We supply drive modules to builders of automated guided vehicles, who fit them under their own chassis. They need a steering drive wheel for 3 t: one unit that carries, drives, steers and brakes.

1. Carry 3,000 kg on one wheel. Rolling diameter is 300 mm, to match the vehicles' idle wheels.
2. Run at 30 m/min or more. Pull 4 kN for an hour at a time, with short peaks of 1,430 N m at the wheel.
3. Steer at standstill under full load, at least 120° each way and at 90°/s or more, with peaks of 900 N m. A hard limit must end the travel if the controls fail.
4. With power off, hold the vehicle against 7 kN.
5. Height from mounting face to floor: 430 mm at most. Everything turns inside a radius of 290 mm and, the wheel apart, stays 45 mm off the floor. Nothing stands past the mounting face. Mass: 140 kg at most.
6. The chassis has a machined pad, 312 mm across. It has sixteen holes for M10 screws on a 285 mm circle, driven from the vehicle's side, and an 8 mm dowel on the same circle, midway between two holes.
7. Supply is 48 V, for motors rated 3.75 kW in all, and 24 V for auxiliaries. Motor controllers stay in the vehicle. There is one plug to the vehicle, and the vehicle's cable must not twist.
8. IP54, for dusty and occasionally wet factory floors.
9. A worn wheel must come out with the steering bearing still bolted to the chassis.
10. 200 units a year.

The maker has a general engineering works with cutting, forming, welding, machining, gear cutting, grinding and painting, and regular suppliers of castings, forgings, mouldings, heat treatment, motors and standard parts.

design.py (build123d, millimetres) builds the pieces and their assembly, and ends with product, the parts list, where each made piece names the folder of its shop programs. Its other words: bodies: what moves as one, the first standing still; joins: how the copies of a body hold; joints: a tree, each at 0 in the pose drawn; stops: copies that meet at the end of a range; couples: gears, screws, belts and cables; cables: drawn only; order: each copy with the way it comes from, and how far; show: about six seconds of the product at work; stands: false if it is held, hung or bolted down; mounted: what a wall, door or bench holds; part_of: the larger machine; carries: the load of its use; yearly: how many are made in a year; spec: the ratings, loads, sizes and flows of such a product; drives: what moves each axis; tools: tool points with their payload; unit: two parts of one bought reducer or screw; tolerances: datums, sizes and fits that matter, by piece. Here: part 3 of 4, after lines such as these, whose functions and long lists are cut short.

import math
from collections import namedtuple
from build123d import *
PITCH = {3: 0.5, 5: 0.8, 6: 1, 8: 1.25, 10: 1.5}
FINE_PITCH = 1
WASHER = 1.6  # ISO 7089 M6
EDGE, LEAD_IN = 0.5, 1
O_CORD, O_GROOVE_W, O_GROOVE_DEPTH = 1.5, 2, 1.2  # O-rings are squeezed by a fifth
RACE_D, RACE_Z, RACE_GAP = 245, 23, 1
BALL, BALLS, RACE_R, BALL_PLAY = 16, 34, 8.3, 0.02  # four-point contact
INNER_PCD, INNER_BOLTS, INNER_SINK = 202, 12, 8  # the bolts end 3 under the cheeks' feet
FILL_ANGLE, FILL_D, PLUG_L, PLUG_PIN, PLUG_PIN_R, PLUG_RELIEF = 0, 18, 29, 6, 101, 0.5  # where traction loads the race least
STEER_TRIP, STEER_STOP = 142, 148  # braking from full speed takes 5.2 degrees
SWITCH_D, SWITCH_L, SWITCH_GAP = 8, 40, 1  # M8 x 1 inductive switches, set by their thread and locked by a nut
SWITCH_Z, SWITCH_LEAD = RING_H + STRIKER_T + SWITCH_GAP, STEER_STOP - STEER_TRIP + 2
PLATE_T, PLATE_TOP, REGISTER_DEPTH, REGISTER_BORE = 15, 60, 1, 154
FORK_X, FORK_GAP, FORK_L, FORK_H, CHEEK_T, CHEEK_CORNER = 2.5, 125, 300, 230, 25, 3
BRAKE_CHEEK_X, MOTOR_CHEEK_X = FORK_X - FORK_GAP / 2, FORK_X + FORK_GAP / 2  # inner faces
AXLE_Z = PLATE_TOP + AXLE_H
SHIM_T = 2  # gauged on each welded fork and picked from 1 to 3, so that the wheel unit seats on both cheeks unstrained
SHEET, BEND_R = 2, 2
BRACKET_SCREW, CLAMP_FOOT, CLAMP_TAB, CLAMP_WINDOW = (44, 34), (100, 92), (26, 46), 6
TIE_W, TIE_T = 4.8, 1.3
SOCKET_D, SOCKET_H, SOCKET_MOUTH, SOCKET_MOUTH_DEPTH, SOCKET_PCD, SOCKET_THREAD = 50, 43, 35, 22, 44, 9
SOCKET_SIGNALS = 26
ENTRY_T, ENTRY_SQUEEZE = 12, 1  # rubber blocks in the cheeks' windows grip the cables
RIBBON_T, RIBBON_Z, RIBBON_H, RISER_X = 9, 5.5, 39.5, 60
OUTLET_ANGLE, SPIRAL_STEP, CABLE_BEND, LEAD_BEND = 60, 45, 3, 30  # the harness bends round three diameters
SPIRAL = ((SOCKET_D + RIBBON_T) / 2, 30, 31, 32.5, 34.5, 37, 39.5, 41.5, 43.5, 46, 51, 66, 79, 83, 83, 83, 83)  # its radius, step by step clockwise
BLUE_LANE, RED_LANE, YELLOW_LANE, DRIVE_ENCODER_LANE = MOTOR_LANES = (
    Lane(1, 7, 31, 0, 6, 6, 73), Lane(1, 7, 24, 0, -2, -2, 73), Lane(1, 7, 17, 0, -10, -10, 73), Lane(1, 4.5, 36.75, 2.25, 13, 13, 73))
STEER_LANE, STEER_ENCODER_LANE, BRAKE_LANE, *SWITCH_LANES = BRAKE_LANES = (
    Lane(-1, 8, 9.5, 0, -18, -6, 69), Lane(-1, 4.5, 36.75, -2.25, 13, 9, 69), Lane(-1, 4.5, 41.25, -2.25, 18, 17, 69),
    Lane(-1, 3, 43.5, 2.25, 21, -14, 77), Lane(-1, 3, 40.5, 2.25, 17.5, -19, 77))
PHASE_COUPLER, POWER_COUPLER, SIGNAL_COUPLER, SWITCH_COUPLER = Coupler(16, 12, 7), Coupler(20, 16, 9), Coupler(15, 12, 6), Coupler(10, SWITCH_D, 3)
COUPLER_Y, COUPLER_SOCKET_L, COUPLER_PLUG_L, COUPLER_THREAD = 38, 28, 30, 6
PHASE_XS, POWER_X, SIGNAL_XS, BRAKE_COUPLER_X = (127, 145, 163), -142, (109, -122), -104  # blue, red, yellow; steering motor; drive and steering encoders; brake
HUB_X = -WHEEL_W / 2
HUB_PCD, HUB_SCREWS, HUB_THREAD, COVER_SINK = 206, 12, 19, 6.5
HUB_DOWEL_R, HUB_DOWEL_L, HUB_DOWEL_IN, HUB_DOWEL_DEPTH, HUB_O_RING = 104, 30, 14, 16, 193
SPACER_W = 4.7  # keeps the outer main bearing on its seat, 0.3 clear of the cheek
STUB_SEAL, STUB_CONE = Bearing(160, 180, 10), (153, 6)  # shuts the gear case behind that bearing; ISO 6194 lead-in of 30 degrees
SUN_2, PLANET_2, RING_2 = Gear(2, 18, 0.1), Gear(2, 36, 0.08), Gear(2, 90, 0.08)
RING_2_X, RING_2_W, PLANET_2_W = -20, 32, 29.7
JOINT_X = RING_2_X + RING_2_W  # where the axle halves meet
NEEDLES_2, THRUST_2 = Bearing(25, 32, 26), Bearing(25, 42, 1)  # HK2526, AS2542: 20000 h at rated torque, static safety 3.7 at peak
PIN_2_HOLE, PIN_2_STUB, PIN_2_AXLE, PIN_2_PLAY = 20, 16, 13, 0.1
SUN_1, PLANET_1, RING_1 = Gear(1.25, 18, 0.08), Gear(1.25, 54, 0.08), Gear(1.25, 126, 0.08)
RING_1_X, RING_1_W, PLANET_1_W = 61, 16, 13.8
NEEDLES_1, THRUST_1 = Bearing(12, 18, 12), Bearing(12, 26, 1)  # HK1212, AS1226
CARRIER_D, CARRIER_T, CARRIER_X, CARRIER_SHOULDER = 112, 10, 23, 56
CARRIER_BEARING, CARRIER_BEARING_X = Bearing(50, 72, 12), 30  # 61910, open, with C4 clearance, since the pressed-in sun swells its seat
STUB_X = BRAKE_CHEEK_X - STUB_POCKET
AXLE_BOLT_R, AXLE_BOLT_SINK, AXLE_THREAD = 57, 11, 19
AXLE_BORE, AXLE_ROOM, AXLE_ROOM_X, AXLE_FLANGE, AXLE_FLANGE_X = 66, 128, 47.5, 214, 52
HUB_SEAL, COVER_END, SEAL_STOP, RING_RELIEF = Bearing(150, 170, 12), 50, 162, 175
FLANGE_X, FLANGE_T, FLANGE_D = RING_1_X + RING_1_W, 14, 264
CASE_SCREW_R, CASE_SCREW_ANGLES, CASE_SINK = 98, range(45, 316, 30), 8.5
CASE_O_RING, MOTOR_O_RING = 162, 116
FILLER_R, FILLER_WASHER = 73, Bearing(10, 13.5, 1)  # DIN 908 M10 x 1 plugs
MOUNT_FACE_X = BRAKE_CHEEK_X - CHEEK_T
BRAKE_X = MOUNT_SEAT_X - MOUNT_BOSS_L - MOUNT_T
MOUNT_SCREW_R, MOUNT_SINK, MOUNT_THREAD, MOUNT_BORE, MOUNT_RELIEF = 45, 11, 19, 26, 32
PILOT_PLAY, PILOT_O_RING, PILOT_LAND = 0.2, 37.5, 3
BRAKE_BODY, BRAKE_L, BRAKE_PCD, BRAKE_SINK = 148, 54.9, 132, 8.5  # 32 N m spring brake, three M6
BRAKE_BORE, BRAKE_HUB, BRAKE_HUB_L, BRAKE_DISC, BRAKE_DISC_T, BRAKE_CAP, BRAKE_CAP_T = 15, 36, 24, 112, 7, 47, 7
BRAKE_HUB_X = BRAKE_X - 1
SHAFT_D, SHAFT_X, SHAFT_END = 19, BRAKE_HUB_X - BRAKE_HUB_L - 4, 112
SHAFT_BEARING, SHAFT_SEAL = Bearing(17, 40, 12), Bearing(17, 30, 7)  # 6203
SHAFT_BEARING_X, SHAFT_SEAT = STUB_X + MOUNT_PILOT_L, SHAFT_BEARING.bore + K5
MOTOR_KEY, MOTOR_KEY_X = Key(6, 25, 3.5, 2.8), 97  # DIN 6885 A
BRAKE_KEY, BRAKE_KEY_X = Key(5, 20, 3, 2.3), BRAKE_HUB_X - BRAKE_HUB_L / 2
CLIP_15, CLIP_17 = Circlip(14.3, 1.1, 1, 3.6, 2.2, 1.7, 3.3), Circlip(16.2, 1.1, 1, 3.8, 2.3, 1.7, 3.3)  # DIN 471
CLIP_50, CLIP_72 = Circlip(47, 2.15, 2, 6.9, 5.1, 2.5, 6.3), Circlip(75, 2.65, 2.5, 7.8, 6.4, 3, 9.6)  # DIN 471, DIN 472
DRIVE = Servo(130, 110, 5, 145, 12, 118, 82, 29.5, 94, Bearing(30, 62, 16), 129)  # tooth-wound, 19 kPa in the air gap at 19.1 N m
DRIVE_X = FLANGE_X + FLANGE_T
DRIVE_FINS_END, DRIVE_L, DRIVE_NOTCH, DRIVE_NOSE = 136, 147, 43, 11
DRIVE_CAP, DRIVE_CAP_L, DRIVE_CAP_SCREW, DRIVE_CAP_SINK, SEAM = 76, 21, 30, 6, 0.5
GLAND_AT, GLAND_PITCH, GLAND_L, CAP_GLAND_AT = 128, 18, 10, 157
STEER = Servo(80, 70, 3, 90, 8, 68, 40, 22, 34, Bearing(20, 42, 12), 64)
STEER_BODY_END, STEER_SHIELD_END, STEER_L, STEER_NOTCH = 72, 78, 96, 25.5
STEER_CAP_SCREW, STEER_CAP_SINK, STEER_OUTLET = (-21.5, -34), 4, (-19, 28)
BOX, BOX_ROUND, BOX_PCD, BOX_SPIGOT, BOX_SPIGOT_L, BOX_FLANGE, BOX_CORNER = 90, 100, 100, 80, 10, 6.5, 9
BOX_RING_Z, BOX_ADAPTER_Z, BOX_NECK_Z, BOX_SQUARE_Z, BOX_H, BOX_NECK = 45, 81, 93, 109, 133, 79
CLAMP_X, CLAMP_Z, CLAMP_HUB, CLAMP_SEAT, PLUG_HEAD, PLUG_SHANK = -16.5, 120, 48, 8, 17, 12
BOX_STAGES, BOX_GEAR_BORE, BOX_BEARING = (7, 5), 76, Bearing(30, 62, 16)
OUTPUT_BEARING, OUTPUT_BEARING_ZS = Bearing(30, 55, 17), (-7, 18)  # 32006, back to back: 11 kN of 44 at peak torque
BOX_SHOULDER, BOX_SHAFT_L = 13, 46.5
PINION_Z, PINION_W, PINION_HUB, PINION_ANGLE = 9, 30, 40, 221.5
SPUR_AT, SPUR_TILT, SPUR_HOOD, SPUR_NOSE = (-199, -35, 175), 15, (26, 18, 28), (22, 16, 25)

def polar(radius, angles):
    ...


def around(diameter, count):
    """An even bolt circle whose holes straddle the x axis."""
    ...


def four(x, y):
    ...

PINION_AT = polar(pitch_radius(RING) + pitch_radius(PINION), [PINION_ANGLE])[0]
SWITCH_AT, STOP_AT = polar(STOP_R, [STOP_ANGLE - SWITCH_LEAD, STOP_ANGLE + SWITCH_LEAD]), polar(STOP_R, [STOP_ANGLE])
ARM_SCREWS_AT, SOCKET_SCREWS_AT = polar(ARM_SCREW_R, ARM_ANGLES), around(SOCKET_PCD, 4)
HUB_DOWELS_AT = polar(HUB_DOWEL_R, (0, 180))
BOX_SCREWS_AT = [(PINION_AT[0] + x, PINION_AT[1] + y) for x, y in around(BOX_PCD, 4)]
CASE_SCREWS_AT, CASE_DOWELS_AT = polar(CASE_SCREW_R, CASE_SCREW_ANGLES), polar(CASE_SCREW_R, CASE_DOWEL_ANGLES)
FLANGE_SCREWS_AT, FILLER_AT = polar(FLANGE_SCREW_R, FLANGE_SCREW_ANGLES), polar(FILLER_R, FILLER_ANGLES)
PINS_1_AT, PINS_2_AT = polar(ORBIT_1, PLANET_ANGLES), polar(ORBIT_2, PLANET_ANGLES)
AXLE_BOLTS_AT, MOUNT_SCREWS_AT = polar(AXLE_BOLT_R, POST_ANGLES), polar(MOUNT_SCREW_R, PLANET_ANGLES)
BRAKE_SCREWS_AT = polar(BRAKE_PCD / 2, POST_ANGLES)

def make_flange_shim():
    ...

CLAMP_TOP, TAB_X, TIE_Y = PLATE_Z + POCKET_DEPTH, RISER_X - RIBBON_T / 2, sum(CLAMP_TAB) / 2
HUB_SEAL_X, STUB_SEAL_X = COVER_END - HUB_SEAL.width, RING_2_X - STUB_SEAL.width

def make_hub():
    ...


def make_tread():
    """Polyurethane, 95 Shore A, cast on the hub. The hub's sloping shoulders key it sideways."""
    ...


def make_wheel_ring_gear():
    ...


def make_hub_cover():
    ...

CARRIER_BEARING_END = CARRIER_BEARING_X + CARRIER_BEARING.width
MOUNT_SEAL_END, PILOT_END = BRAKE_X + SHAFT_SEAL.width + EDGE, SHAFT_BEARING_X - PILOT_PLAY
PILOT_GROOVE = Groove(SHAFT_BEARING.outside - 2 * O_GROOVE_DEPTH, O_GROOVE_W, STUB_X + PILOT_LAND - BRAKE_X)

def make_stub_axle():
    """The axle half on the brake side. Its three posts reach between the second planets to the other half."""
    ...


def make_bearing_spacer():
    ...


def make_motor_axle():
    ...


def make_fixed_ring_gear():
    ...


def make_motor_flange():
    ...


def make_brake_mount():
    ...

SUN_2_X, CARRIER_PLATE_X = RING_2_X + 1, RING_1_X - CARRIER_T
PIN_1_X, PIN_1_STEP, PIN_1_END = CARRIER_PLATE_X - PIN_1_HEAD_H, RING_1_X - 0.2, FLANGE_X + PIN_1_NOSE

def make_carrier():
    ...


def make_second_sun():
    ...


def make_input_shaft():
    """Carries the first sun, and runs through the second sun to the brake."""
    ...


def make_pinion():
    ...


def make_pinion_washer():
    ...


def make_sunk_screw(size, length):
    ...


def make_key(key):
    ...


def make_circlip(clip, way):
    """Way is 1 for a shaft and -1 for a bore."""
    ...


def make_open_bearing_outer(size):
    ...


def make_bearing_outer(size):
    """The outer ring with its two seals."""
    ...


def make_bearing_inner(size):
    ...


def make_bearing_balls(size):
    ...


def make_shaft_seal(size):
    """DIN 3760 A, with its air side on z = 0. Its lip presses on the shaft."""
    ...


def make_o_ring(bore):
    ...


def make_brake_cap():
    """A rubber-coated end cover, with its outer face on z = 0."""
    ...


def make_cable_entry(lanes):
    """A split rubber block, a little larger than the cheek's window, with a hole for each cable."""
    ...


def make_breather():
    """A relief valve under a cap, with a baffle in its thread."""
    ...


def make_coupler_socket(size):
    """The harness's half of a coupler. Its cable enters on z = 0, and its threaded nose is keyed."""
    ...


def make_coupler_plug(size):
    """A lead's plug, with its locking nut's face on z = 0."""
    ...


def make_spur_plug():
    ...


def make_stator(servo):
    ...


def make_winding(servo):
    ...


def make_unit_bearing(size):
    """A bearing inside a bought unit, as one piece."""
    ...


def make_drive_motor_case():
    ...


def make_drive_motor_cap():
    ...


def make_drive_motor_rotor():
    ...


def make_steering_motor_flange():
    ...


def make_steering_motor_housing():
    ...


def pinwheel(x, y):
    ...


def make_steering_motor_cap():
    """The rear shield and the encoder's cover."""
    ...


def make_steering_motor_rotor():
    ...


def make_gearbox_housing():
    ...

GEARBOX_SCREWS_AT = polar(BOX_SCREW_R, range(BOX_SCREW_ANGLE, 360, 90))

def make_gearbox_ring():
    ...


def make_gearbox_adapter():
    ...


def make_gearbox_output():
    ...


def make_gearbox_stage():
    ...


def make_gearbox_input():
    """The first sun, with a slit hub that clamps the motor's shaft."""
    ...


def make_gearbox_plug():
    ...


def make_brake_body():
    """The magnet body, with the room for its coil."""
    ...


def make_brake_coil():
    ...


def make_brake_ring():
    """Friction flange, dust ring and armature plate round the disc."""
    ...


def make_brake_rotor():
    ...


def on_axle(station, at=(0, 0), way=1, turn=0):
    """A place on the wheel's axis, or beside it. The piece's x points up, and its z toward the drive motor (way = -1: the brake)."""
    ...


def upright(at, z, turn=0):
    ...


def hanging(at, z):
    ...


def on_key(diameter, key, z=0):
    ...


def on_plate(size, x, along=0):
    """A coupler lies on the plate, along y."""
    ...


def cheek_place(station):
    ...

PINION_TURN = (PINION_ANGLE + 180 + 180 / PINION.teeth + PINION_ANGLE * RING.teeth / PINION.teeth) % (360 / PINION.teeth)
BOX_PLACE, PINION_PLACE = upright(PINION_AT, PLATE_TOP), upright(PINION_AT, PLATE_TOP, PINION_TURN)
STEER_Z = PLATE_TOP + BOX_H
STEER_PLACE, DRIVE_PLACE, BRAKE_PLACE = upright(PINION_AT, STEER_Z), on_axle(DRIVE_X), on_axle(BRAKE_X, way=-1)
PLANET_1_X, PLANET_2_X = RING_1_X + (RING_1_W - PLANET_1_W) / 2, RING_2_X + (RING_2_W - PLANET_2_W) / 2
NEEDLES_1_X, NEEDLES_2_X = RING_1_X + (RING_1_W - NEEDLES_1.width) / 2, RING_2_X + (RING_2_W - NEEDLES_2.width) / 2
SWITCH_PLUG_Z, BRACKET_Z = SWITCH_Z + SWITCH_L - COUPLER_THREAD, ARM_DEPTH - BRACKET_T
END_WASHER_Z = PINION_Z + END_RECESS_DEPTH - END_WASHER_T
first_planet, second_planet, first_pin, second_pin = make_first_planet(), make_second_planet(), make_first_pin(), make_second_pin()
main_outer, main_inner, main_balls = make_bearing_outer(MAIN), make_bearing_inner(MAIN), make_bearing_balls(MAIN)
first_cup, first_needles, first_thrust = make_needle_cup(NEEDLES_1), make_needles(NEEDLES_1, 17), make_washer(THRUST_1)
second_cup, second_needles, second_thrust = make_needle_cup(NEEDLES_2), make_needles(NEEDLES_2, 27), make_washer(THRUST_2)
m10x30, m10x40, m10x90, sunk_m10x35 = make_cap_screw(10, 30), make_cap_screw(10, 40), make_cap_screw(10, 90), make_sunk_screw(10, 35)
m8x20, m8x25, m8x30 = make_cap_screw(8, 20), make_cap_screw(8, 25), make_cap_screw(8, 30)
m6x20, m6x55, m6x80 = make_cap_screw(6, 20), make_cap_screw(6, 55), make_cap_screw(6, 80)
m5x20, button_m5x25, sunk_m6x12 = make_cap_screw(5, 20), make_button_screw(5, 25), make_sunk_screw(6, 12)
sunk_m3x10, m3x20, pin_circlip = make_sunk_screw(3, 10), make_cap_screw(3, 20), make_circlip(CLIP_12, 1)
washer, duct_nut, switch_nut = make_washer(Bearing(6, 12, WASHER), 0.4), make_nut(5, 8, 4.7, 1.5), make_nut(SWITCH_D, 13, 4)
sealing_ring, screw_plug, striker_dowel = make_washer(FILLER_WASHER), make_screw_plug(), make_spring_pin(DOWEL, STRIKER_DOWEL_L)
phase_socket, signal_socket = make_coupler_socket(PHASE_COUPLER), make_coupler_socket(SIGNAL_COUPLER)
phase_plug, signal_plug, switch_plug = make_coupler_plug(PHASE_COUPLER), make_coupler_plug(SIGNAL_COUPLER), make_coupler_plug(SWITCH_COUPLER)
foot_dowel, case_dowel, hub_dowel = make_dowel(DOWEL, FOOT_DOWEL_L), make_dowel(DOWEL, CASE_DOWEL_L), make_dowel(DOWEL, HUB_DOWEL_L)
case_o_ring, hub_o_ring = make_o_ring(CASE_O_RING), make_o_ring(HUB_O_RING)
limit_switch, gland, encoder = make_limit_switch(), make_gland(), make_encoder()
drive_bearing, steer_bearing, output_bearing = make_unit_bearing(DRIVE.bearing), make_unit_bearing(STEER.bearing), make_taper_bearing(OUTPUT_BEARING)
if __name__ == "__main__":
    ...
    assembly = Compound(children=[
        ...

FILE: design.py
        on_plate(POWER_COUPLER, POWER_X) * make_coupler_socket(POWER_COUPLER),  # Power socket-1
        on_plate(POWER_COUPLER, POWER_X, COUPLER_SOCKET_L) * make_coupler_plug(POWER_COUPLER),  # Power plug-1
        *[on_plate(SIGNAL_COUPLER, x) * signal_socket for x in SIGNAL_XS],  # Signal socket
        *[on_plate(SIGNAL_COUPLER, x, COUPLER_SOCKET_L) * signal_plug for x in SIGNAL_XS],  # Signal plug
        on_plate(SIGNAL_COUPLER, BRAKE_COUPLER_X) * make_coupler_socket(SIGNAL_COUPLER),  # Brake socket-1
        on_plate(SIGNAL_COUPLER, BRAKE_COUPLER_X, COUPLER_SOCKET_L) * make_coupler_plug(SIGNAL_COUPLER),  # Brake plug-1
        *[upright(at, SWITCH_PLUG_Z) * switch_plug for at in SWITCH_AT],  # Switch plug
        cheek_place(MOUNT_FACE_X) * make_cable_entry(BRAKE_LANES),  # Brake side entry-1
        cheek_place(MOTOR_CHEEK_X + CHEEK_T - ENTRY_T) * make_cable_entry(MOTOR_LANES),  # Motor side entry-1
        *[hanging(at, CLAMP_TOP - SHEET) * button_m5x25 for at in four(*BRACKET_SCREW)],  # Bracket screw
        *[upright(at, PLATE_TOP + SHEET) * duct_nut for at in four(*BRACKET_SCREW)[:2]],  # Duct nut
        *[upright(at, SWITCH_Z) * limit_switch for at in SWITCH_AT],  # Limit switch
        *[upright(at, PLATE_TOP) * switch_nut for at in SWITCH_AT],  # Switch nut
        on_axle(HUB_X) * make_hub(),  # Hub-1
        on_axle(0) * make_tread(),  # Tread-1
        on_axle(RING_2_X) * make_wheel_ring_gear(),  # Wheel ring gear-1
        *[on_axle(x) * hub_o_ring for x in (RING_2_X + O_GROOVE_DEPTH / 2, JOINT_X - O_GROOVE_DEPTH / 2)],  # Hub O-ring
        *[on_axle(RING_2_X - HUB_DOWEL_IN, at) * hub_dowel for at in HUB_DOWELS_AT],  # Hub dowel
        on_axle(JOINT_X) * make_hub_cover(),  # Hub cover-1
        *[on_axle(COVER_END - COVER_SINK, at) * m6x80 for at in around(HUB_PCD, HUB_SCREWS)],  # Hub screw
        on_axle(COVER_END, way=-1) * make_shaft_seal(HUB_SEAL),  # Hub seal-1
        on_axle(STUB_SEAL_X) * make_shaft_seal(STUB_SEAL),  # Stub seal-1
        *[on_axle(x) * main_outer for x in (HUB_X, JOINT_X)],  # Main bearing outer ring
        *[on_axle(x) * main_inner for x in (HUB_X, JOINT_X)],  # Main bearing inner ring
        *[on_axle(x) * main_balls for x in (HUB_X, JOINT_X)],  # Main bearing balls
        on_axle(STUB_X) * make_stub_axle(),  # Stub axle-1
        on_axle(HUB_X - SPACER_W) * make_bearing_spacer(),  # Bearing spacer-1
        on_axle(JOINT_X) * make_motor_axle(),  # Motor axle-1
        *[on_axle(STUB_X + AXLE_BOLT_SINK, at, -1) * m10x90 for at in AXLE_BOLTS_AT],  # Axle bolt
        *[on_axle(RING_2_X - PIN_2_STUB, at) * second_pin for at in PINS_2_AT],  # Second pin
        *[on_axle(PLANET_2_X, at, turn=180 / PLANET_2.teeth) * second_planet for at in PINS_2_AT],  # Second planet
        *[on_axle(NEEDLES_2_X, at) * second_cup for at in PINS_2_AT],  # Second needle cup
        *[on_axle(NEEDLES_2_X, at) * second_needles for at in PINS_2_AT],  # Second needles
        *[on_axle(x, at) * second_thrust for x in (RING_2_X, JOINT_X - THRUST_2.width) for at in PINS_2_AT],  # Second thrust washer
        on_axle(SUN_2_X) * make_second_sun(),  # Second sun-1
        on_axle(CARRIER_X) * make_carrier(),  # Carrier-1
        on_axle(CARRIER_BEARING_X) * make_open_bearing_outer(CARRIER_BEARING),  # Carrier bearing outer ring-1
        on_axle(CARRIER_BEARING_X) * make_bearing_inner(CARRIER_BEARING),  # Carrier bearing inner ring-1
        on_axle(CARRIER_BEARING_X) * make_bearing_balls(CARRIER_BEARING),  # Carrier bearing balls-1

        on_axle(CARRIER_BEARING_END) * make_circlip(CLIP_72, -1),  # Bore circlip-1
        on_axle(CARRIER_BEARING_X - CLIP_50.thickness) * make_circlip(CLIP_50, 1),  # Carrier circlip-1
        *[on_axle(PIN_1_X, at) * first_pin for at in PINS_1_AT],  # First pin
        *[on_axle(FLANGE_X, at) * pin_circlip for at in PINS_1_AT],  # Pin circlip
        *[on_axle(PLANET_1_X, at, turn=180 / PLANET_1.teeth) * first_planet for at in PINS_1_AT],  # First planet
        *[on_axle(NEEDLES_1_X, at) * first_cup for at in PINS_1_AT],  # First needle cup
        *[on_axle(NEEDLES_1_X, at) * first_needles for at in PINS_1_AT],  # First needles
        *[on_axle(x, at) * first_thrust for x in (RING_1_X, FLANGE_X - THRUST_1.width) for at in PINS_1_AT],  # First thrust washer
        on_axle(RING_1_X) * make_fixed_ring_gear(),  # Fixed ring gear-1
        *[on_axle(x) * case_o_ring for x in (RING_1_X - O_GROOVE_DEPTH / 2, FLANGE_X + O_GROOVE_DEPTH / 2)],  # Case O-ring
        on_axle(DRIVE_X - O_GROOVE_DEPTH / 2) * make_o_ring(MOTOR_O_RING),  # Motor O-ring-1
        *[on_axle(AXLE_FLANGE_X + 1, at) * case_dowel for at in CASE_DOWELS_AT],  # Case dowel
        on_axle(FLANGE_X) * make_motor_flange(),  # Motor flange-1
        on_axle(FLANGE_X - SHIM_T) * make_flange_shim(),  # Flange shim-1
        *[on_axle(DRIVE_X - CASE_SINK, at) * m8x30 for at in CASE_SCREWS_AT],  # Case screw
        *[on_axle(DRIVE_X, at) * m8x25 for at in FLANGE_SCREWS_AT],  # Flange screw
        *[on_axle(DRIVE_X, at) * sealing_ring for at in FILLER_AT],  # Sealing ring
        *[on_axle(DRIVE_X + FILLER_WASHER.width, at) * screw_plug for at in FILLER_AT[:2]],  # Grease plug
        on_axle(DRIVE_X + FILLER_WASHER.width, FILLER_AT[2]) * make_breather(),  # Breather-1
        on_axle(SHAFT_X) * make_input_shaft(),  # Input shaft-1
        on_axle(MOTOR_KEY_X) * on_key(SHAFT_D, MOTOR_KEY) * make_key(MOTOR_KEY),  # Motor key-1
        on_axle(BRAKE_KEY_X) * on_key(BRAKE_BORE, BRAKE_KEY) * make_key(BRAKE_KEY),  # Brake key-1
        on_axle(SHAFT_BEARING_X) * make_bearing_outer(SHAFT_BEARING),  # Shaft bearing outer ring-1
        on_axle(SHAFT_BEARING_X) * make_bearing_inner(SHAFT_BEARING),  # Shaft bearing inner ring-1
        on_axle(SHAFT_BEARING_X) * make_bearing_balls(SHAFT_BEARING),  # Shaft bearing balls-1
        on_axle(SHAFT_BEARING_X - CLIP_17.thickness) * make_circlip(CLIP_17, 1),  # Shaft circlip-1
        on_axle(BRAKE_X) * make_brake_mount(),  # Brake mount-1
        on_axle(MOUNT_SEAL_END - SHAFT_SEAL.width) * make_shaft_seal(SHAFT_SEAL),  # Shaft seal-1
        on_axle(BRAKE_X + PILOT_GROOVE.start + O_GROOVE_W / 2) * make_o_ring(PILOT_O_RING),  # Pilot O-ring-1
        *[on_axle(BRAKE_X + MOUNT_SINK, at, -1) * m10x30 for at in MOUNT_SCREWS_AT],  # Mount screw
        BRAKE_PLACE * make_brake_body(),  # Brake body-1
        BRAKE_PLACE * make_brake_coil(),  # Brake coil-1
        BRAKE_PLACE * make_brake_ring(),  # Brake ring-1
        BRAKE_PLACE * make_brake_rotor(),  # Brake rotor-1
        on_axle(BRAKE_HUB_X - BRAKE_HUB_L - CLIP_15.thickness) * make_circlip(CLIP_15, 1),  # Brake circlip-1
        *[on_axle(BRAKE_X - BRAKE_L + BRAKE_SINK, at, -1) * m6x55 for at in BRAKE_SCREWS_AT],  # Brake screw
        on_axle(BRAKE_X - BRAKE_L + LEAD_IN) * make_brake_cap(),  # Brake cap-1
        DRIVE_PLACE * make_drive_motor_case(),  # Drive motor case-1
        on_axle(DRIVE_X + DRIVE_L) * make_drive_motor_cap(),  # Drive motor cap-1
        *[on_axle(DRIVE_X + DRIVE_L + DRIVE_CAP_L - DRIVE_CAP_SINK, at) * m3x20 for at in four(DRIVE_CAP_SCREW, DRIVE_CAP_SCREW)],  # Drive motor cap screw
        DRIVE_PLACE * make_stator(DRIVE),  # Drive motor stator-1
        DRIVE_PLACE * make_winding(DRIVE),  # Drive motor winding-1
        DRIVE_PLACE * make_drive_motor_rotor(),  # Drive motor rotor-1
        *[on_axle(DRIVE_X + z) * drive_bearing for z in (0, DRIVE.rear_bearing)],  # Drive motor bearing
        on_axle(DRIVE_X + DRIVE_L) * encoder,  # Drive motor encoder-1
        *[hanging((DRIVE_X + GLAND_AT, k * GLAND_PITCH), AXLE_Z - DRIVE.frame / 2) * gland for k in (-1, 0, 1)],  # Drive motor gland
        hanging((DRIVE_X + CAP_GLAND_AT, 0), AXLE_Z - DRIVE_CAP / 2) * gland,  # Drive motor gland-4
        *[on_axle(DRIVE_X + DRIVE.flange, at) * m8x20 for at in around(DRIVE.pcd, 4)],  # Drive motor screw
        BOX_PLACE * make_gearbox_housing(),  # Gearbox housing-1
        BOX_PLACE * make_gearbox_ring(),  # Gearbox ring-1
        BOX_PLACE * make_gearbox_adapter(),  # Gearbox adapter-1
        *[BOX_PLACE * upright(at, BOX_NECK_Z) * m5x20 for at in GEARBOX_SCREWS_AT],  # Gearbox screw
        upright(PINION_AT, PLATE_TOP + 83) * make_unit_bearing(BOX_BEARING),  # Gearbox bearing-1
        upright(PINION_AT, PLATE_TOP + OUTPUT_BEARING_ZS[0]) * output_bearing,  # Gearbox output bearing-1
        hanging(PINION_AT, PLATE_TOP + OUTPUT_BEARING_ZS[1] + OUTPUT_BEARING.width) * output_bearing,  # Gearbox output bearing-2
        PINION_PLACE * make_gearbox_output(),  # Gearbox output-1
        BOX_PLACE * make_gearbox_stage(),  # Gearbox stage-1
        BOX_PLACE * make_gearbox_input(),  # Gearbox input-1
        BOX_PLACE * Location((CLAMP_X, -CLAMP_SEAT, CLAMP_Z), (90, 0, 0)) * m5x20,  # Clamp screw-1
        BOX_PLACE * Location((CLAMP_X, -STEER.frame / 2, CLAMP_Z), (90, 0, 0)) * make_gearbox_plug(),  # Hole plug-1
        *[upright(at, PLATE_TOP + BOX_FLANGE) * washer for at in BOX_SCREWS_AT],  # Washer
        *[upright(at, PLATE_TOP + BOX_FLANGE + WASHER) * m6x20 for at in BOX_SCREWS_AT],  # Steering screw
        *[STEER_PLACE * upright(at, STEER.flange) * washer for at in around(STEER.pcd, 4)],  # Washer
        *[STEER_PLACE * upright(at, STEER.flange + WASHER) * m6x20 for at in around(STEER.pcd, 4)],  # Steering screw
        STEER_PLACE * make_steering_motor_flange(),  # Steering motor flange-1
        STEER_PLACE * make_steering_motor_housing(),  # Steering motor housing-1
        STEER_PLACE * make_steering_motor_cap(),  # Steering motor cap-1
        *[STEER_PLACE * upright(at, STEER_L - STEER_CAP_SINK) * m3x20 for at in pinwheel(*STEER_CAP_SCREW)],  # Steering motor screw
        STEER_PLACE * make_stator(STEER),  # Steering motor stator-1
        STEER_PLACE * make_winding(STEER),  # Steering motor winding-1
        STEER_PLACE * make_steering_motor_rotor(),  # Steering motor rotor-1
        *[upright(PINION_AT, STEER_Z + z) * steer_bearing for z in (0, STEER.rear_bearing)],  # Steering motor bearing
        upright(PINION_AT, STEER_Z + STEER_SHIELD_END) * encoder,  # Steering motor encoder-1
        Location(SPUR_AT, (0, SPUR_TILT, 0)) * make_spur_plug(),  # Encoder plug-1
        upright(PINION_AT, PINION_Z, PINION_TURN) * make_pinion(),  # Pinion-1
        upright(PINION_AT, END_WASHER_Z) * make_pinion_washer(),  # Pinion washer-1
        hanging(PINION_AT, END_WASHER_Z) * make_sunk_screw(8, 20),  # Pinion screw-1
    ])


# ---------------------------------------------------------------- product


def made(name, material, finish):
    return {name: {"folder": name.lower().replace(" ", "_"), "material": material, "finish": finish}}


def unit(name, parts):
    """The parts of one bought unit: {piece: (material, finish, grams)}."""
    return {piece: {"bought": name, "material": material, "finish": finish, "grams": grams} for piece, (material, finish, grams) in parts.items()}


def bearing_unit(piece, name, grams):
    return unit(name, {f"{piece} {part}": ("bearing steel", finish, round(grams * share))
                       for part, finish, share in (("outer ring", "#3f5f70 steel", 0.53), ("inner ring", "ground steel", 0.35), ("balls", "bright steel", 0.12))})


def thread(size, start, end, male=False, pitch=None):
    return {"male": male, "d": size, "pitch": pitch or PITCH[size], "from": list(start), "to": list(end)}


def copies(name, count, first=1):
    return [f"{name}-{k}" for k in range(first, first + count)]


def one(*names):
    return [f"{name}-1" for name in names]


def rings(name, k=1):
    return [f"{name} {part}-{k}" for part in ("outer ring", "inner ring", "balls")]


def put(names, way=None, travel=None, **more):
    step = {"put": [names] if isinstance(names, str) else names, **more}
    return {**step, "from": way, "travel": travel} if way else step


def cable(diameter, finish, points, still=0):
    """A cable through its points, each (x, y, z) or with its heading, (x, y, z, way). So many of the first stay with the chassis ring."""
    places, through = [Vector(*p[:3]) for p in points], []
    for k, (point, at) in enumerate(zip(points, places)):
        way = Vector(*point[3]) if len(point) > 3 else (at - places[k - 1]).normalized() + (places[k + 1] - at).normalized()
        through.append(["chassis ring" if k < still else "fork", list(at), list(way.normalized())])
    return {"d": diameter, "finish": finish, "through": through}


def elbow(corner, way_in, way_out, radius):
    """Start, middle and end of a cable's right-angled bend."""
    a, b = Vector(*way_in), Vector(*way_out)
    centre = Vector(*corner) + (b - a) * radius
    return [(*(centre + (a * s - b * c) * radius), list(a * c + b * s)) for c, s in polar(1, (0, 45, 90))]


def harness(lane, finish, points):
    """One cable of the harness: from the socket round the clock spring, past the tie, up the plate's slot, and out through a cheek's entry block."""
    x, bend, out = RISER_X + lane.offset, CABLE_BEND * lane.d, [lane.side, 0, 0]
    angles = [OUTLET_ANGLE - k * SPIRAL_STEP for k in range(len(SPIRAL))]
    growth = [(b - a) / math.radians(2 * SPIRAL_STEP) for a, b in zip(SPIRAL[:1] + SPIRAL, SPIRAL[1:] + SPIRAL[-1:])]
    coil = [(c * (r + lane.offset), s * (r + lane.offset), lane.level, [s * r + c * g, s * g - c * r, 0]) for r, g, (c, s) in zip(SPIRAL, growth, polar(1, angles))]
    lower, upper = elbow((x, lane.riser, lane.level), FRONT, TOP, bend), elbow((x, lane.riser, lane.z), TOP, out, bend)
    rise = lower + [point for point in upper if point[2] > lower[-1][2] + 1]
    window = [(station, lane.y, lane.z, out) for station in ((MOTOR_CHEEK_X + CHEEK_T,) if lane.side > 0 else (BRAKE_CHEEK_X, MOUNT_FACE_X))]
    return cable(lane.d, finish, [*coil, (x, TIE_Y + TIE_W, lane.level, FRONT), *rise, *window, *points], len(coil) // 2)


def coupled(lane, finish, size, x, lead):
    """The harness's cable up to its coupler, and the lead of a motor or brake, which comes into its plug from behind."""
    z, end = PLATE_TOP + size.d / 2, COUPLER_Y + COUPLER_SOCKET_L + COUPLER_PLUG_L
    return [harness(lane, finish, [(x, COUPLER_Y, z, REAR)]), cable(lane.d, finish, [*lead, *elbow((x, end + LEAD_BEND, z), BELOW, FRONT, LEAD_BEND)])]


TOP, BELOW, MOTOR_SIDE, BRAKE_SIDE, FRONT, REAR = [0, 0, 1], [0, 0, -1], [1, 0, 0], [-1, 0, 0], [0, -1, 0], [0, 1, 0]
WHEEL_CENTRE, STEER_CENTRE = [0, 0, AXLE_Z], [*PINION_AT, PLATE_TOP]
GLAND_X, GLAND_Z = DRIVE_X + GLAND_AT, AXLE_Z - DRIVE.frame / 2 - GLAND_L
OUTLETS = [(PINION_AT[0] + STEER_OUTLET[0], PINION_AT[1] + STEER.frame / 2 + 3, STEER_Z + STEER_OUTLET[1] + 13 * k) for k in range(3)]
FILL_WAY, ALONG_RACE = polar(1, [FILL_ANGLE + 180, FILL_ANGLE + 90])
DRIVE_MOTOR = "tooth-wound servo motor 130 frame, 48 V 3 kW 80 A (S2 60 min), 1500 rpm, 19.1 N m, class F with thermistor, blind keyed hollow shaft with oil seal, 2500-line encoder, IP54"
STEERING_MOTOR = "servo motor 80 frame, 48 V 750 W 19 A, 3000 rpm, 2.4 N m, battery-less multi-turn absolute encoder, IP54"
GEARBOX = "planetary gearbox 90 frame, two stages, 35:1, output on taper roller bearings for 6.5 kN radial, splined shaft DIN 5480 22 x 1.25"
DRIVE_MOTOR_FIXED = (one("Drive motor case", "Drive motor cap", "Drive motor stator", "Drive motor winding", "Drive motor encoder") + copies("Drive motor bearing", 2)
                     + copies("Drive motor gland", 4) + copies("Drive motor cap screw", 4))
STEERING_MOTOR_FIXED = (one("Steering motor flange", "Steering motor housing", "Steering motor cap", "Steering motor stator", "Steering motor winding", "Steering motor encoder")
                        + copies("Steering motor bearing", 2) + copies("Steering motor screw", 4))
GEARBOX_FIXED = one("Gearbox housing", "Gearbox ring", "Gearbox adapter") + copies("Gearbox screw", 4) + one("Gearbox bearing") + copies("Gearbox output bearing", 2)
BRAKE_FIXED = one("Brake body", "Brake coil", "Brake ring")
COUPLERS = (("Phase", PHASE_COUPLER, 3), ("Power", POWER_COUPLER, 1), ("Signal", SIGNAL_COUPLER, 2), ("Brake", SIGNAL_COUPLER, 1))
COUPLER_SOCKETS, COUPLER_PLUGS = ([copy for name, _, count in COUPLERS for copy in copies(f"{name} {half}", count)] for half in ("socket", "plug"))
THREE = (1, 2, 3)

pieces = {
    **made("Outer ring", "alloy steel 42CrMo4", "#7d706e steel"),
    **made("Inner ring", "alloy steel 42CrMo4", "#7d706e steel"),
    **made("Filler plug", "steel C45", "steel"),
    **made("Plate", "structural steel S355", "#a9aaac paint"),
    **made("Brake cheek", "structural steel S355", "#b9bcc2 paint"),
    **made("Motor cheek", "structural steel S355", "#b9bcc2 paint"),
    **made("Saddle", "structural steel S355", "#b9bcc2 paint"),
    **made("Cable duct", "steel DC01", "#33363b paint"),
    **made("Socket bracket", "steel DC01", "#33363b paint"),
    **made("Hub", "steel C45", "#8794a3 steel"),
    **made("Tread", "rubber", "#d4cc5c rubber"),
    **made("Wheel ring gear", "alloy steel 42CrMo4", "steel"),
    **made("Hub cover", "steel C45", "blackened steel"),
    **made("Stub axle", "alloy steel 42CrMo4", "blackened steel"),
    **made("Bearing spacer", "steel C45", "blackened steel"),
    **made("Motor axle", "alloy steel 42CrMo4", "blackened steel"),
    **made("Fixed ring gear", "alloy steel 42CrMo4", "blackened steel"),
    **made("Motor flange", "steel C45", "blackened steel"),
    **made("Brake mount", "steel C45", "#55575a steel"),
    **made("Carrier", "alloy steel 42CrMo4", "steel"),
    **made("Second sun", "case-hardening steel 16MnCr5", "steel"),
    **made("Input shaft", "case-hardening steel 16MnCr5", "steel"),
    **made("First planet", "case-hardening steel 16MnCr5", "steel"),
    **made("Second planet", "case-hardening steel 16MnCr5", "steel"),
    **made("First pin", "bearing steel 100Cr6", "ground steel"),
    **made("Second pin", "bearing steel 100Cr6", "ground steel"),
    **made("Pinion", "alloy steel 42CrMo4", "#7d706e steel"),
    **made("Pinion washer", "steel C45", "blackened steel"),
    **made("Striker", "structural steel S355", "blackened steel"),
    **made("Flange shim", "steel DC01", "blackened steel"),
    **made("Harness clamp", "steel DC01", "#33363b paint"),
    **unit(DRIVE_MOTOR, {"Drive motor case": ("aluminium", "#1e2226 paint", 2300), "Drive motor cap": ("aluminium", "#1e2226 paint", 130),
                         "Drive motor stator": ("electrical steel", "steel", 2900), "Drive motor winding": ("copper", "copper", 1300),
                         "Drive motor rotor": ("steel and magnets", "bright steel", 3200), "Drive motor bearing": ("bearing steel", "ground steel", 200),
                         "Drive motor encoder": ("FR4", "green plastic", 15), "Drive motor gland": ("brass", "nickel", 10), "Drive motor cap screw": ("steel", "blackened steel", 1.4)}),
    **unit(STEERING_MOTOR, {"Steering motor flange": ("aluminium", "#1c1c20 paint", 170), "Steering motor housing": ("aluminium", "#4b4853 paint", 330),
                            "Steering motor cap": ("aluminium", "#262a31 paint", 230), "Steering motor screw": ("steel", "zinc steel", 1.4),
                            "Steering motor stator": ("electrical steel", "steel", 480), "Steering motor winding": ("copper", "copper", 290),
                            "Steering motor rotor": ("steel and magnets", "bright steel", 530), "Steering motor bearing": ("bearing steel", "ground steel", 69),
                            "Steering motor encoder": ("FR4", "green plastic", 15)}),
    **unit(GEARBOX, {"Gearbox housing": ("aluminium", "#cdc1ae paint", 560), "Gearbox ring": ("steel", "#1b1b1d paint", 790), "Gearbox adapter": ("aluminium", "#2b2c33 paint", 460),
                     "Gearbox screw": ("steel", "stainless steel", 4), "Gearbox bearing": ("bearing steel", "ground steel", 200), "Gearbox output": ("steel", "bright steel", 880),
                     "Gearbox output bearing": ("bearing steel", "ground steel", 170), "Gearbox stage": ("steel", "bright steel", 420), "Gearbox input": ("steel", "bright steel", 350)}),
    **unit("spring-applied brake 32 N m, 24 V 40 W, 148 x 54.9, three M6 on 132, hub bored to 15, with friction plate and dust ring",
           {"Brake body": ("steel", "#85897a steel", 2300), "Brake coil": ("copper", "copper", 530), "Brake ring": ("steel", "#4c4d52 steel", 1900),
            "Brake rotor": ("steel hub, lined disc", "dark grey steel", 415)}),
    **unit("end cover 47 x 7, nbr on steel", {"Brake cap": ("rubber", "black rubber", 14)}),
    **unit("split cable entry block, epdm, for a 52 x 24 window, five cables", {"Brake side entry": ("rubber", "black rubber", 17)}),
    **unit("split cable entry block, epdm, for a 52 x 24 window, four cables", {"Motor side entry": ("rubber", "black rubber", 17)}),
    **bearing_unit("Main bearing", "deep groove ball bearing 61928-2RS C3, 140 x 190 x 24, 72 kN static", 1700),
    **bearing_unit("Carrier bearing", "deep groove ball bearing 61910 C4, open, 50 x 72 x 12", 130),
    **bearing_unit("Shaft bearing", "deep groove ball bearing 6203-2RS, 17 x 40 x 12", 65),
    **unit("drawn cup needle bearing HK1212, 12 x 18 x 12", {"First needle cup": ("case-hardened sheet steel", "bright steel", 5), "First needles": ("bearing steel", "bright steel", 4)}),
    **unit("drawn cup needle bearing HK2526, 25 x 32 x 26", {"Second needle cup": ("case-hardened sheet steel", "bright steel", 22), "Second needles": ("bearing steel", "bright steel", 23)}),
    **unit("hardened thrust washer AS1226, 12 x 26 x 1", {"First thrust washer": ("spring steel", "ground steel", 3)}),
    **unit("hardened thrust washer AS2542, 25 x 42 x 1", {"Second thrust washer": ("spring steel", "ground steel", 7)}),
    **unit("rotary shaft seal 150 x 170 x 12, type A, nbr", {"Hub seal": ("rubber", "black rubber", 85)}),
    **unit("rotary shaft seal 160 x 180 x 10, type A, nbr", {"Stub seal": ("rubber", "black rubber", 80)}),
    **unit("rotary shaft seal 17 x 30 x 7, type A, nbr", {"Shaft seal": ("rubber", "black rubber", 7)}),
    **unit("slewing ring lip seal strip, nbr, 745 long", {"Upper ring seal": ("rubber", "black rubber", 18)}),
    **unit("slewing ring lip seal strip, nbr, 795 long", {"Lower ring seal": ("rubber", "black rubber", 18)}),
    **unit("slewing ring spacer for 16 mm balls", {"Ball spacer": ("PA6", "white plastic", 1)}),
    **unit("bore circlip DIN 472 72 x 2.5, groove 75 x 2.65", {"Bore circlip": ("spring steel", "blackened spring steel", 21)}),
    **unit("shaft circlip DIN 471 50 x 2, groove 47 x 2.15", {"Carrier circlip": ("spring steel", "blackened spring steel", 10)}),
    **unit("shaft circlip DIN 471 17 x 1, groove 16.2 x 1.1", {"Shaft circlip": ("spring steel", "blackened spring steel", 0.8)}),
    **unit("shaft circlip DIN 471 15 x 1, groove 14.3 x 1.1", {"Brake circlip": ("spring steel", "blackened spring steel", 0.7)}),
    **unit("shaft circlip DIN 471 12 x 1, groove 11.5 x 1.1", {"Pin circlip": ("spring steel", "blackened spring steel", 0.5)}),
    **unit("slotted spring pin ISO 8752, 8 x 16, for drilled holes", {"Striker dowel": ("spring steel", "blackened spring steel", 3.5)}),
    **unit("hardened parallel pin ISO 8734, 12 m6 x 20", {"Stop pin": ("bearing steel", "ground steel", 17)}),
    **unit("parallel key DIN6885 A 6 x 6 x 25, steel C45", {"Motor key": ("steel C45", "bright steel", 6.7)}),
    **unit("parallel key DIN6885 A 5 x 5 x 20, steel C45", {"Brake key": ("steel C45", "bright steel", 3.7)}),
    **unit("sealing ring DIN 7603 A 10 x 13.5 x 1, copper", {"Sealing ring": ("copper", "copper", 0.5)}),
    **unit("screw plug DIN908 M10x1, steel, hexagon socket 5", {"Grease plug": ("mild steel S235", "zinc steel", 7.3)}),
    **unit("gearbox breather M10 x 1, with baffle, opens at 0.05 bar", {"Breather": ("brass", "nickel", 11)}),
    **unit("cone-head lubricating nipple, straight, M6 x 1", {"Grease nipple": ("zinc steel", "zinc steel", 3.1)}),
    **unit("domed hole plug for a 12 mm hole", {"Hole plug": ("rubber", "#38383b rubber", 1)}),
    **unit("inductive proximity switch M8 x 1, 24 V, normally closed, 2 mm, with M8 connector", {"Limit switch": ("stainless steel", "nickel", 14)}),
    **unit(f"keyed bayonet socket, potted to the harness, 3 x 100 A (200 A peak), 4 x 25 A (60 A peak) and {SOCKET_SIGNALS} signal contacts of 3 A", {"Socket": ("PC V0", "dark grey plastic", 130)}),
    **unit("keyed single-pole cable socket 100 A (200 A peak), screw lock, IP67", {"Phase socket": ("PA6", "black plastic", 16)}),
    **unit("keyed single-pole cable plug 100 A (200 A peak), screw lock, IP67", {"Phase plug": ("PA6", "black plastic", 16)}),
    **unit("keyed M16 cable socket, 4 x 25 A (60 A peak), screw lock, IP67", {"Power socket": ("PA6", "black plastic", 20)}),
    **unit("keyed M16 cable plug, 4 x 25 A (60 A peak), screw lock, IP67", {"Power plug": ("PA6", "black plastic", 20)}),
    **unit("keyed M12 cable socket, 12 x 1.5 A, shielded, IP67", {"Signal socket": ("PA6", "black plastic", 10)}),
    **unit("keyed M12 cable plug, 12 x 1.5 A, shielded, IP67", {"Signal plug": ("PA6", "black plastic", 10)}),
    **unit("keyed M12 cable socket, T-coded, 4 x 12 A, IP67", {"Brake socket": ("PA6", "black plastic", 10)}),
    **unit("keyed M12 cable plug, T-coded, 4 x 12 A, IP67", {"Brake plug": ("PA6", "black plastic", 10)}),
    **unit("keyed M8 cable plug, 3 x 3 A, IP67", {"Switch plug": ("PA6", "black plastic", 4)}),
    **unit("cable tie 4.8 x 200", {"Harness tie": ("PA6", "black plastic", 1.2)}),
    **unit("latching cable plug, 6 pins, for setting the encoder's zero", {"Encoder plug": ("PA6", "#34373c plastic", 18)}),
    # These screws are grade 10.9 and go in with medium thread locker
    **{name: {"bought": size, "finish": "blackened steel"} for name, size in {
        "Ring bolt": "ISO4762 M10x40", "Mount screw": "ISO4762 M10x30", "Axle bolt": "ISO4762 M10x90", "Case screw": "ISO4762 M8x30", "Flange screw": "ISO4762 M8x25",
        "Drive motor screw": "ISO4762 M8x20", "Hub screw": "ISO4762 M6x80", "Brake screw": "ISO4762 M6x55", "Steering screw": "ISO4762 M6x20", "Clamp screw": "ISO4762 M5x20",
        "Striker screw": "ISO10642 M6x12", "Foot screw": "ISO10642 M10x35", "Pinion screw": "ISO10642 M8x20"}.items()},
    **{name: {"bought": size} for name, size in {
        "Bracket screw": "ISO7380 M5x25", "Socket screw": "ISO10642 M3x10", "Duct nut": "ISO7040 M5", "Switch nut": "ISO4035 M8x1", "Washer": "ISO7089 M6",
        "Foot dowel": "ISO2338 8x24", "Case dowel": "ISO2338 8x30", "Hub dowel": "ISO2338 8x30", "Plug pin": "ISO2338 6x30", "Ball": "BALL 16"}.items()},
    **{f"{name} O-ring": {"bought": f"ORING {bore}x{O_CORD}"} for name, bore in (("Case", CASE_O_RING), ("Hub", HUB_O_RING), ("Motor", MOTOR_O_RING), ("Pilot", PILOT_O_RING))},
}
for circlip in ("Bore circlip", "Carrier circlip", "Shaft circlip", "Brake circlip", "Pin circlip"):
    pieces[circlip]["flexible"] = True
pieces["Grease plug"]["threads"] = pieces["Breather"]["threads"] = [thread(10, (0, 0, -1.5), (0, 0, -8), True, FINE_PITCH)]
pieces["Socket"]["threads"] = [thread(3, (x, y, 0), (x, y, SOCKET_THREAD)) for x, y in SOCKET_SCREWS_AT]
for name, size, _ in COUPLERS:
    pieces[f"{name} socket"]["threads"] = [thread(size.thread, (0, 0, COUPLER_SOCKET_L), (0, 0, COUPLER_SOCKET_L + COUPLER_THREAD), True, FINE_PITCH)]
for name, size, _ in (*COUPLERS, ("Switch", SWITCH_COUPLER, 2)):
    pieces[f"{name} plug"]["threads"] = [thread(size.thread, (0, 0, 0), (0, 0, COUPLER_THREAD + EDGE), False, FINE_PITCH)]
pieces["Grease nipple"]["threads"] = [thread(6, (0, 0, -5.5), (0, 0, 0), True)]
pieces["Limit switch"]["threads"] = [thread(SWITCH_D, (0, 0, start), (0, 0, end), True, FINE_PITCH) for start, end in ((0, SWITCH_L - 10), (SWITCH_L - COUPLER_THREAD, SWITCH_L))]
pieces["Gearbox adapter"]["threads"] = [thread(6, (x, y, BOX_H), (x, y, BOX_H - 13)) for x, y in around(STEER.pcd, 4)]
pieces["Gearbox output"]["threads"] = [thread(8, (0, 0, -BOX_SHAFT_L), (0, 0, 19 - BOX_SHAFT_L))]
pieces["Gearbox input"]["threads"] = [thread(5, (CLAMP_X, 0.75, CLAMP_Z), (CLAMP_X, 16, CLAMP_Z))]

FILL_PATH = [[60 * FILL_WAY[0], 60 * FILL_WAY[1], 0], [0, 0, 50]]
# The balls are picked by grade to suit the ground races' play, and the race is greased
slewing_ring_steps = [
    put("Outer ring-1"), put("Inner ring-1", TOP, 50),
    *[put(f"Ball spacer-{step % (2 * BALLS) // 2 + 1}" if step % 2 else f"Ball-{step // 2 + 1}", path=FILL_PATH, turn={"at": [0, 0, RACE_Z], "axis": TOP, "angle": -step * 180 / BALLS})
      for step in (*range(2 * BALLS - 2, 0, -1), -1)],
    put("Ball-1", path=FILL_PATH,  # the row is pushed together for the last ball
        aside={f"Ball spacer-{k}": [shift * ALONG_RACE[0], shift * ALONG_RACE[1], 0] for k, shift in ((1, 2), (BALLS, -2))}),
    put("Filler plug-1", path=[[45 * FILL_WAY[0], 45 * FILL_WAY[1], 0], [0, 0, 50]]), put("Plug pin-1", BELOW, 45),
    put("Upper ring seal-1", in_place="wound"), put("Lower ring seal-1", in_place="wound"),
    put(copies("Striker dowel", 2), TOP, 20), put("Striker-1", TOP, 20), put(copies("Striker screw", 2), TOP, 20),
]
# Both stages are packed with semi-fluid grease as they go in, and their common sump is topped up to the filler once the motor has closed it
wheel_unit_steps = [
    put("Hub-1"), put("Tread-1", in_place="poured"), put(rings("Main bearing"), BRAKE_SIDE, 40), put("Stub seal-1", MOTOR_SIDE, 100), put(copies("Hub dowel", 2), MOTOR_SIDE, 100),
    {"group": "ring gear", "steps": [put("Wheel ring gear-1"), put("Hub O-ring-1", BRAKE_SIDE, 10), put("Hub O-ring-2", MOTOR_SIDE, 10)]},
    put("@ring gear", MOTOR_SIDE, 90),
    *[{"group": f"second planet {k}", "steps": [put(f"Second planet-{k}"), put([f"Second needle cup-{k}", f"Second needles-{k}"], MOTOR_SIDE, 40)]} for k in THREE],
    {"group": "stub", "steps": [put("Stub axle-1"), put(copies("Second pin", 3), MOTOR_SIDE, 60), put(copies("Second thrust washer", 3), MOTOR_SIDE, 60),
                                *[put(f"@second planet {k}", MOTOR_SIDE, 60) for k in THREE], put(copies("Second thrust washer", 3, 4), MOTOR_SIDE, 30)]},
    put("@stub", MOTOR_SIDE, 140),
    {"group": "cover", "steps": [put("Hub cover-1"), put(rings("Main bearing", 2), BRAKE_SIDE, 40), put("Hub seal-1", MOTOR_SIDE, 20)]},
    # Two guide studs in the hub's threads clock the cover as it is pressed in. In service, the stub axle pushes it out again.
    put("@cover", MOTOR_SIDE, 60), put(copies("Hub screw", HUB_SCREWS), MOTOR_SIDE, 100),
    *[{"group": f"first planet {k}", "steps": [put(f"First planet-{k}"), put([f"First needle cup-{k}", f"First needles-{k}"], MOTOR_SIDE, 20)]} for k in THREE],
    {"group": "carrier", "steps": [put("Carrier-1"), put(copies("First pin", 3), BRAKE_SIDE, 65), put("Second sun-1", BRAKE_SIDE, 45), put(copies("First thrust washer", 3), MOTOR_SIDE, 25),
                                   *[put(f"@first planet {k}", MOTOR_SIDE, 25) for k in THREE], put(copies("First thrust washer", 3, 4), MOTOR_SIDE, 20),
                                   put(copies("Pin circlip", 3), MOTOR_SIDE, 20)]},
    {"group": "motor axle", "steps": [put("Motor axle-1"), put(rings("Carrier bearing"), MOTOR_SIDE, 40), put("Bore circlip-1", MOTOR_SIDE, 30), put("@carrier", MOTOR_SIDE, 100),
                                      put("Carrier circlip-1", BRAKE_SIDE, 60), put(copies("Case dowel", 2), MOTOR_SIDE, 20), put("Case O-ring-1", MOTOR_SIDE, 30),
                                      put("Fixed ring gear-1", MOTOR_SIDE, 30)]},
    put("@motor axle", MOTOR_SIDE, 100), put(copies("Axle bolt", 3), BRAKE_SIDE, 110),  # the posts' ends get flange sealant, which closes the bolt holes
    {"group": "input shaft", "steps": [put("Input shaft-1"), put("Motor key-1", TOP, 15)]},
    put("@input shaft", MOTOR_SIDE, 240), put(rings("Shaft bearing"), BRAKE_SIDE, 100), put("Shaft circlip-1", BRAKE_SIDE, 90), put("Bearing spacer-1", BRAKE_SIDE, 90),
    {"group": "flange", "steps": [put("Motor flange-1"), put("Case O-ring-2", BRAKE_SIDE, 10)]},
    put("@flange", MOTOR_SIDE, 50), put(copies("Case screw", len(CASE_SCREWS_AT)), MOTOR_SIDE, 50), put(copies("Sealing ring", 3), MOTOR_SIDE, 30),
    put(copies("Grease plug", 2), MOTOR_SIDE, 30), put("Breather-1", MOTOR_SIDE, 30),
]

# Supply rails, each fused in the vehicle, come through the fixed socket on the steering axis; the harness's clock spring takes the twist:
#   48 V 80 A (160 A peak), traction servo drive: drive motor, by three 16 mm2 leads, red, yellow and blue, each with a phase coupler
#   48 V 19 A (48 A peak), steering servo drive: steering motor, by one 4 x 2.5 mm2 cable and the power coupler
#   24 V 1.7 A, brake output of the traction drive: brake coil, by one 2 x 0.75 mm2 cable and the brake's coupler, which no encoder's plug fits
#   5 V 0.2 A from each drive: its encoder (and the drive motor's thermistor), by one shielded cable and a signal coupler
#     drive motor (wire-saving encoder), 10 cores: 5 V, 0 V, pairs for A, B and Z, and two for the thermistor; steering motor, 6 cores: 5 V, 0 V, and pairs for clock and data
#   24 V 10 mA, limit inputs of the steering drive: two normally closed switches, by one three-core lead and an M8 plug each
#   The socket's signal contacts take both encoders' cores and shields, the brake's pair and both switches' leads.
#   The steering encoder counts its turns by gears, and needs no battery. Its zero is set once, through the spur lead, with a gauge pin in the ring.
#   The vehicle's stop button takes torque off both drives and cuts the brake's 24 V, so that its springs close.
cables = [
    *coupled(BLUE_LANE, "#1f62d0 plastic", PHASE_COUPLER, PHASE_XS[0],
             [(GLAND_X, 0, GLAND_Z, BELOW), (214, -18, 140), (192, -70, 173), (193, -71, 216), (195, -72, 275), (199, -40, 316), (190, 8, 330), (181, 63, 308), (174, 82, 255), (150, 108, 175)]),
    *coupled(RED_LANE, "#d0222a plastic", PHASE_COUPLER, PHASE_XS[1],
             [(GLAND_X, GLAND_PITCH, GLAND_Z, BELOW), (213, 2, 141), (197, -56, 166), (206, -73, 201), (203, -79, 239), (196, -80, 276), (188, -64, 307), (190, 3, 321), (191, 60, 306),
              (184, 81, 255), (164, 107, 175)]),
    *coupled(YELLOW_LANE, "#e3cf1e plastic", PHASE_COUPLER, PHASE_XS[2],
             [(GLAND_X, -GLAND_PITCH, GLAND_Z, BELOW), (215, -42, 140), (201, -75, 180), (197, -81, 217), (187, -84, 258), (186, -60, 292), (182, -35, 312), (182, 8, 314), (193, 56, 299),
              (194, 79, 255), (178, 106, 175)]),
    *coupled(DRIVE_ENCODER_LANE, "black rubber", SIGNAL_COUPLER, SIGNAL_XS[0],
             [(DRIVE_X + CAP_GLAND_AT, 0, AXLE_Z - DRIVE_CAP / 2 - GLAND_L, BELOW), (246, -8, 168), (227, -45, 158), (196, -88, 192), (185, -79, 235), (179, -78, 274), (189, -56, 305),
              (196, -26, 312), (200, 38, 310), (200, 80, 276), (172, 116, 205), (126, 130, 148)]),
    *coupled(STEER_LANE, "black rubber", POWER_COUPLER, POWER_X,
             [(*OUTLETS[0], REAR), (-188, -55, 223), (-216, -57, 216), (-235, -92, 183), (-225, -84, 155), (-201, -36, 159), (-181, -9, 166), (-162, 29, 151), (-146, 100, 134)]),
    *coupled(STEER_ENCODER_LANE, "black rubber", SIGNAL_COUPLER, SIGNAL_XS[1],
             [(*OUTLETS[1], REAR), (-190, -58, 237), (-210, -48, 225), (-226, -55, 198), (-227, -76, 168), (-209, -83, 164), (-187, -71, 172), (-168, -37, 160), (-142, 30, 142), (-126, 100, 130)]),
    *coupled(BRAKE_LANE, "black rubber", SIGNAL_COUPLER, BRAKE_COUPLER_X, [(BRAKE_X - 40, 0, AXLE_Z - BRAKE_BODY / 2, BELOW), (-128, 26, 132), (-108, 96, 124)]),
    cable(4, "black rubber", [(*OUTLETS[2], REAR), (-168, -62, 240), (-172, -43, 205), (-182, -38, 177), (*SPUR_AT, [-1, 0, math.tan(math.radians(SPUR_TILT))])]),
    *[harness(lane, "black rubber", [(-108, lane.y, 104, TOP), ((x - 108) / 2, (y + lane.y) / 2, 128), (x, y, SWITCH_PLUG_Z + COUPLER_PLUG_L, BELOW)]) for lane, (x, y) in zip(SWITCH_LANES, SWITCH_AT)],
]

product = {
    "name": "Horizontal AGV steering drive wheel, 3 t",
    "yearly": 200,
    "part_of": "automated guided vehicle",
    "stands": False,
    "mounted": ["Outer ring-1"],
    "pieces": pieces,
    "bodies": {
        "chassis ring": one("Outer ring", "Lower ring seal", "Striker", "Socket bracket", "Socket") + copies("Striker screw", 2) + copies("Striker dowel", 2) + copies("Socket screw", 8)
        + copies("Ball", BALLS) + copies("Ball spacer", BALLS),
        "fork": one("Inner ring", "Filler plug", "Plug pin", "Upper ring seal", "Grease nipple", "Plate", "Stop pin", "Brake cheek", "Motor cheek", "Cable duct", "Harness clamp", "Harness tie",
                    "Stub axle", "Motor axle", "Fixed ring gear", "Motor flange", "Flange shim", "Brake mount", "Shaft seal", "Breather", "Bore circlip", "Hole plug", "Encoder plug",
                    "Bearing spacer", "Motor O-ring", "Pilot O-ring", "Brake cap", "Brake side entry", "Motor side entry",
                    "Carrier bearing outer ring", "Carrier bearing balls", "Shaft bearing outer ring", "Shaft bearing balls")
        + [copy for name, count in {"Ring bolt": INNER_BOLTS, "Saddle": 2, "Foot screw": 8, "Foot dowel": 2, "Bracket screw": 4, "Duct nut": 2, "Sealing ring": 3, "Grease plug": 2,
                                    "Limit switch": 2, "Switch nut": 2, "Switch plug": 2, "Main bearing inner ring": 2, "Main bearing balls": 2, "Axle bolt": 3, "Second pin": 3, "Second needles": 3,
                                    "Second thrust washer": 6, "Case O-ring": 2, "Case dowel": 2, "Case screw": len(CASE_SCREWS_AT), "Flange screw": len(FLANGE_SCREWS_AT),
                                    "Mount screw": 3, "Brake screw": 3, "Drive motor screw": 4, "Washer": 8, "Steering screw": 8}.items() for copy in copies(name, count)]
        + DRIVE_MOTOR_FIXED + STEERING_MOTOR_FIXED + GEARBOX_FIXED + BRAKE_FIXED + COUPLER_SOCKETS + COUPLER_PLUGS,
        "wheel": one("Hub", "Tread", "Wheel ring gear", "Hub cover", "Hub seal", "Stub seal") + copies("Hub screw", HUB_SCREWS) + copies("Main bearing outer ring", 2)
        + copies("Hub dowel", 2) + copies("Hub O-ring", 2),
        **{f"second planet {k}": [f"Second planet-{k}", f"Second needle cup-{k}"] for k in THREE},
        "carrier": one("Carrier", "Second sun", "Carrier bearing inner ring", "Carrier circlip") + copies("First pin", 3) + copies("First needles", 3) + copies("First thrust washer", 6)
        + copies("Pin circlip", 3),
        **{f"first planet {k}": [f"First planet-{k}", f"First needle cup-{k}"] for k in THREE},
        "drive rotor": one("Input shaft", "Motor key", "Brake key", "Shaft bearing inner ring", "Shaft circlip", "Brake circlip", "Brake rotor", "Drive motor rotor"),
        "pinion": one("Pinion", "Pinion washer", "Pinion screw", "Gearbox output"),
        "gearbox stage": one("Gearbox stage"),
        "steering rotor": one("Steering motor rotor", "Gearbox input", "Clamp screw"),
    },
    "joins": [
        *[[f"Saddle-{k}", cheek_name, "weld"] for k in (1, 2) for cheek_name in ("Brake cheek-1", "Motor cheek-1")],  # MAG, ground flush on the end faces
        ["Tread-1", "Hub-1", "overmould"],
        ["Brake coil-1", "Brake body-1", "glue"],  # potted by the brake's maker
        *[[*pair, "press"] for pair in (
            one("Plug pin", "Inner ring"), one("Upper ring seal", "Inner ring"), one("Lower ring seal", "Outer ring"), one("Hub seal", "Hub cover"), one("Shaft seal", "Brake mount"),
            one("Main bearing outer ring", "Hub"), ("Main bearing outer ring-2", "Hub cover-1"), one("Carrier bearing inner ring", "Carrier"), one("Shaft bearing inner ring", "Input shaft"),
            one("Stub seal", "Hub"), one("Stop pin", "Plate"), one("Striker dowel", "Outer ring"), ("Striker dowel-2", "Outer ring-1"),
            one("Hub cover", "Hub"), one("Second sun", "Carrier"), one("Hole plug", "Gearbox adapter"), one("Brake cap", "Brake body"))],
        # These two standing rings are light J7 push fits between a shoulder and a circlip or pilot
        [*one("Carrier bearing outer ring", "Motor axle"), "press"], [*one("Shaft bearing outer ring", "Stub axle"), "press"],
        # The dowels are m6 in H7, driven in with retaining compound
        *[[f"{a}-{k}", b, "press"] for k in (1, 2) for a, b in (("Foot dowel", "Plate-1"), ("Case dowel", "Motor axle-1"), ("Hub dowel", "Hub-1"))],
        *[[f"{a}-{k}", b.format(k), "press"] for k in THREE for a, b in (("First pin", "Carrier-1"), ("Second pin", "Stub axle-1"), ("First needle cup", "First planet-{}"),
                                                                         ("Second needle cup", "Second planet-{}"))],
        ["Gearbox input-1", "Steering motor rotor-1", "clamp"],
        ["Harness tie-1", "Harness clamp-1", "tie"],
    ],
    "joints": [
        {"name": "steer", "type": "hinge", "on": "chassis ring", "moves": "fork", "at": [0, 0, RACE_Z], "axis": TOP, "range": [-STEER_STOP, STEER_STOP]},
        {"name": "drive", "type": "hinge", "on": "fork", "moves": "wheel", "at": WHEEL_CENTRE, "axis": MOTOR_SIDE},
        *[{"name": name, "type": "hinge", "on": "fork", "moves": name, "at": STEER_CENTRE, "axis": TOP} for name in ("pinion", "gearbox stage", "steering rotor")],
        *[{"name": name, "type": "hinge", "on": "fork", "moves": name, "at": [CARRIER_BEARING_X, 0, AXLE_Z], "axis": MOTOR_SIDE} for name in ("carrier", "drive rotor")],
        *[{"name": f"{stage} planet {k}", "type": "hinge", "on": body, "moves": f"{stage} planet {k}", "at": list(on_axle(x, at).position), "axis": MOTOR_SIDE}
          for stage, body, x, pins in (("second", "fork", RING_2_X + RING_2_W / 2, PINS_2_AT), ("first", "carrier", RING_1_X + RING_1_W / 2, PINS_1_AT)) for k, at in zip(THREE, pins)],
    ],
    "stops": [{"joint": "steer", "at": way * STEER_STOP, "between": ["Stop pin-1", "Striker-1"]} for way in (-1, 1)],
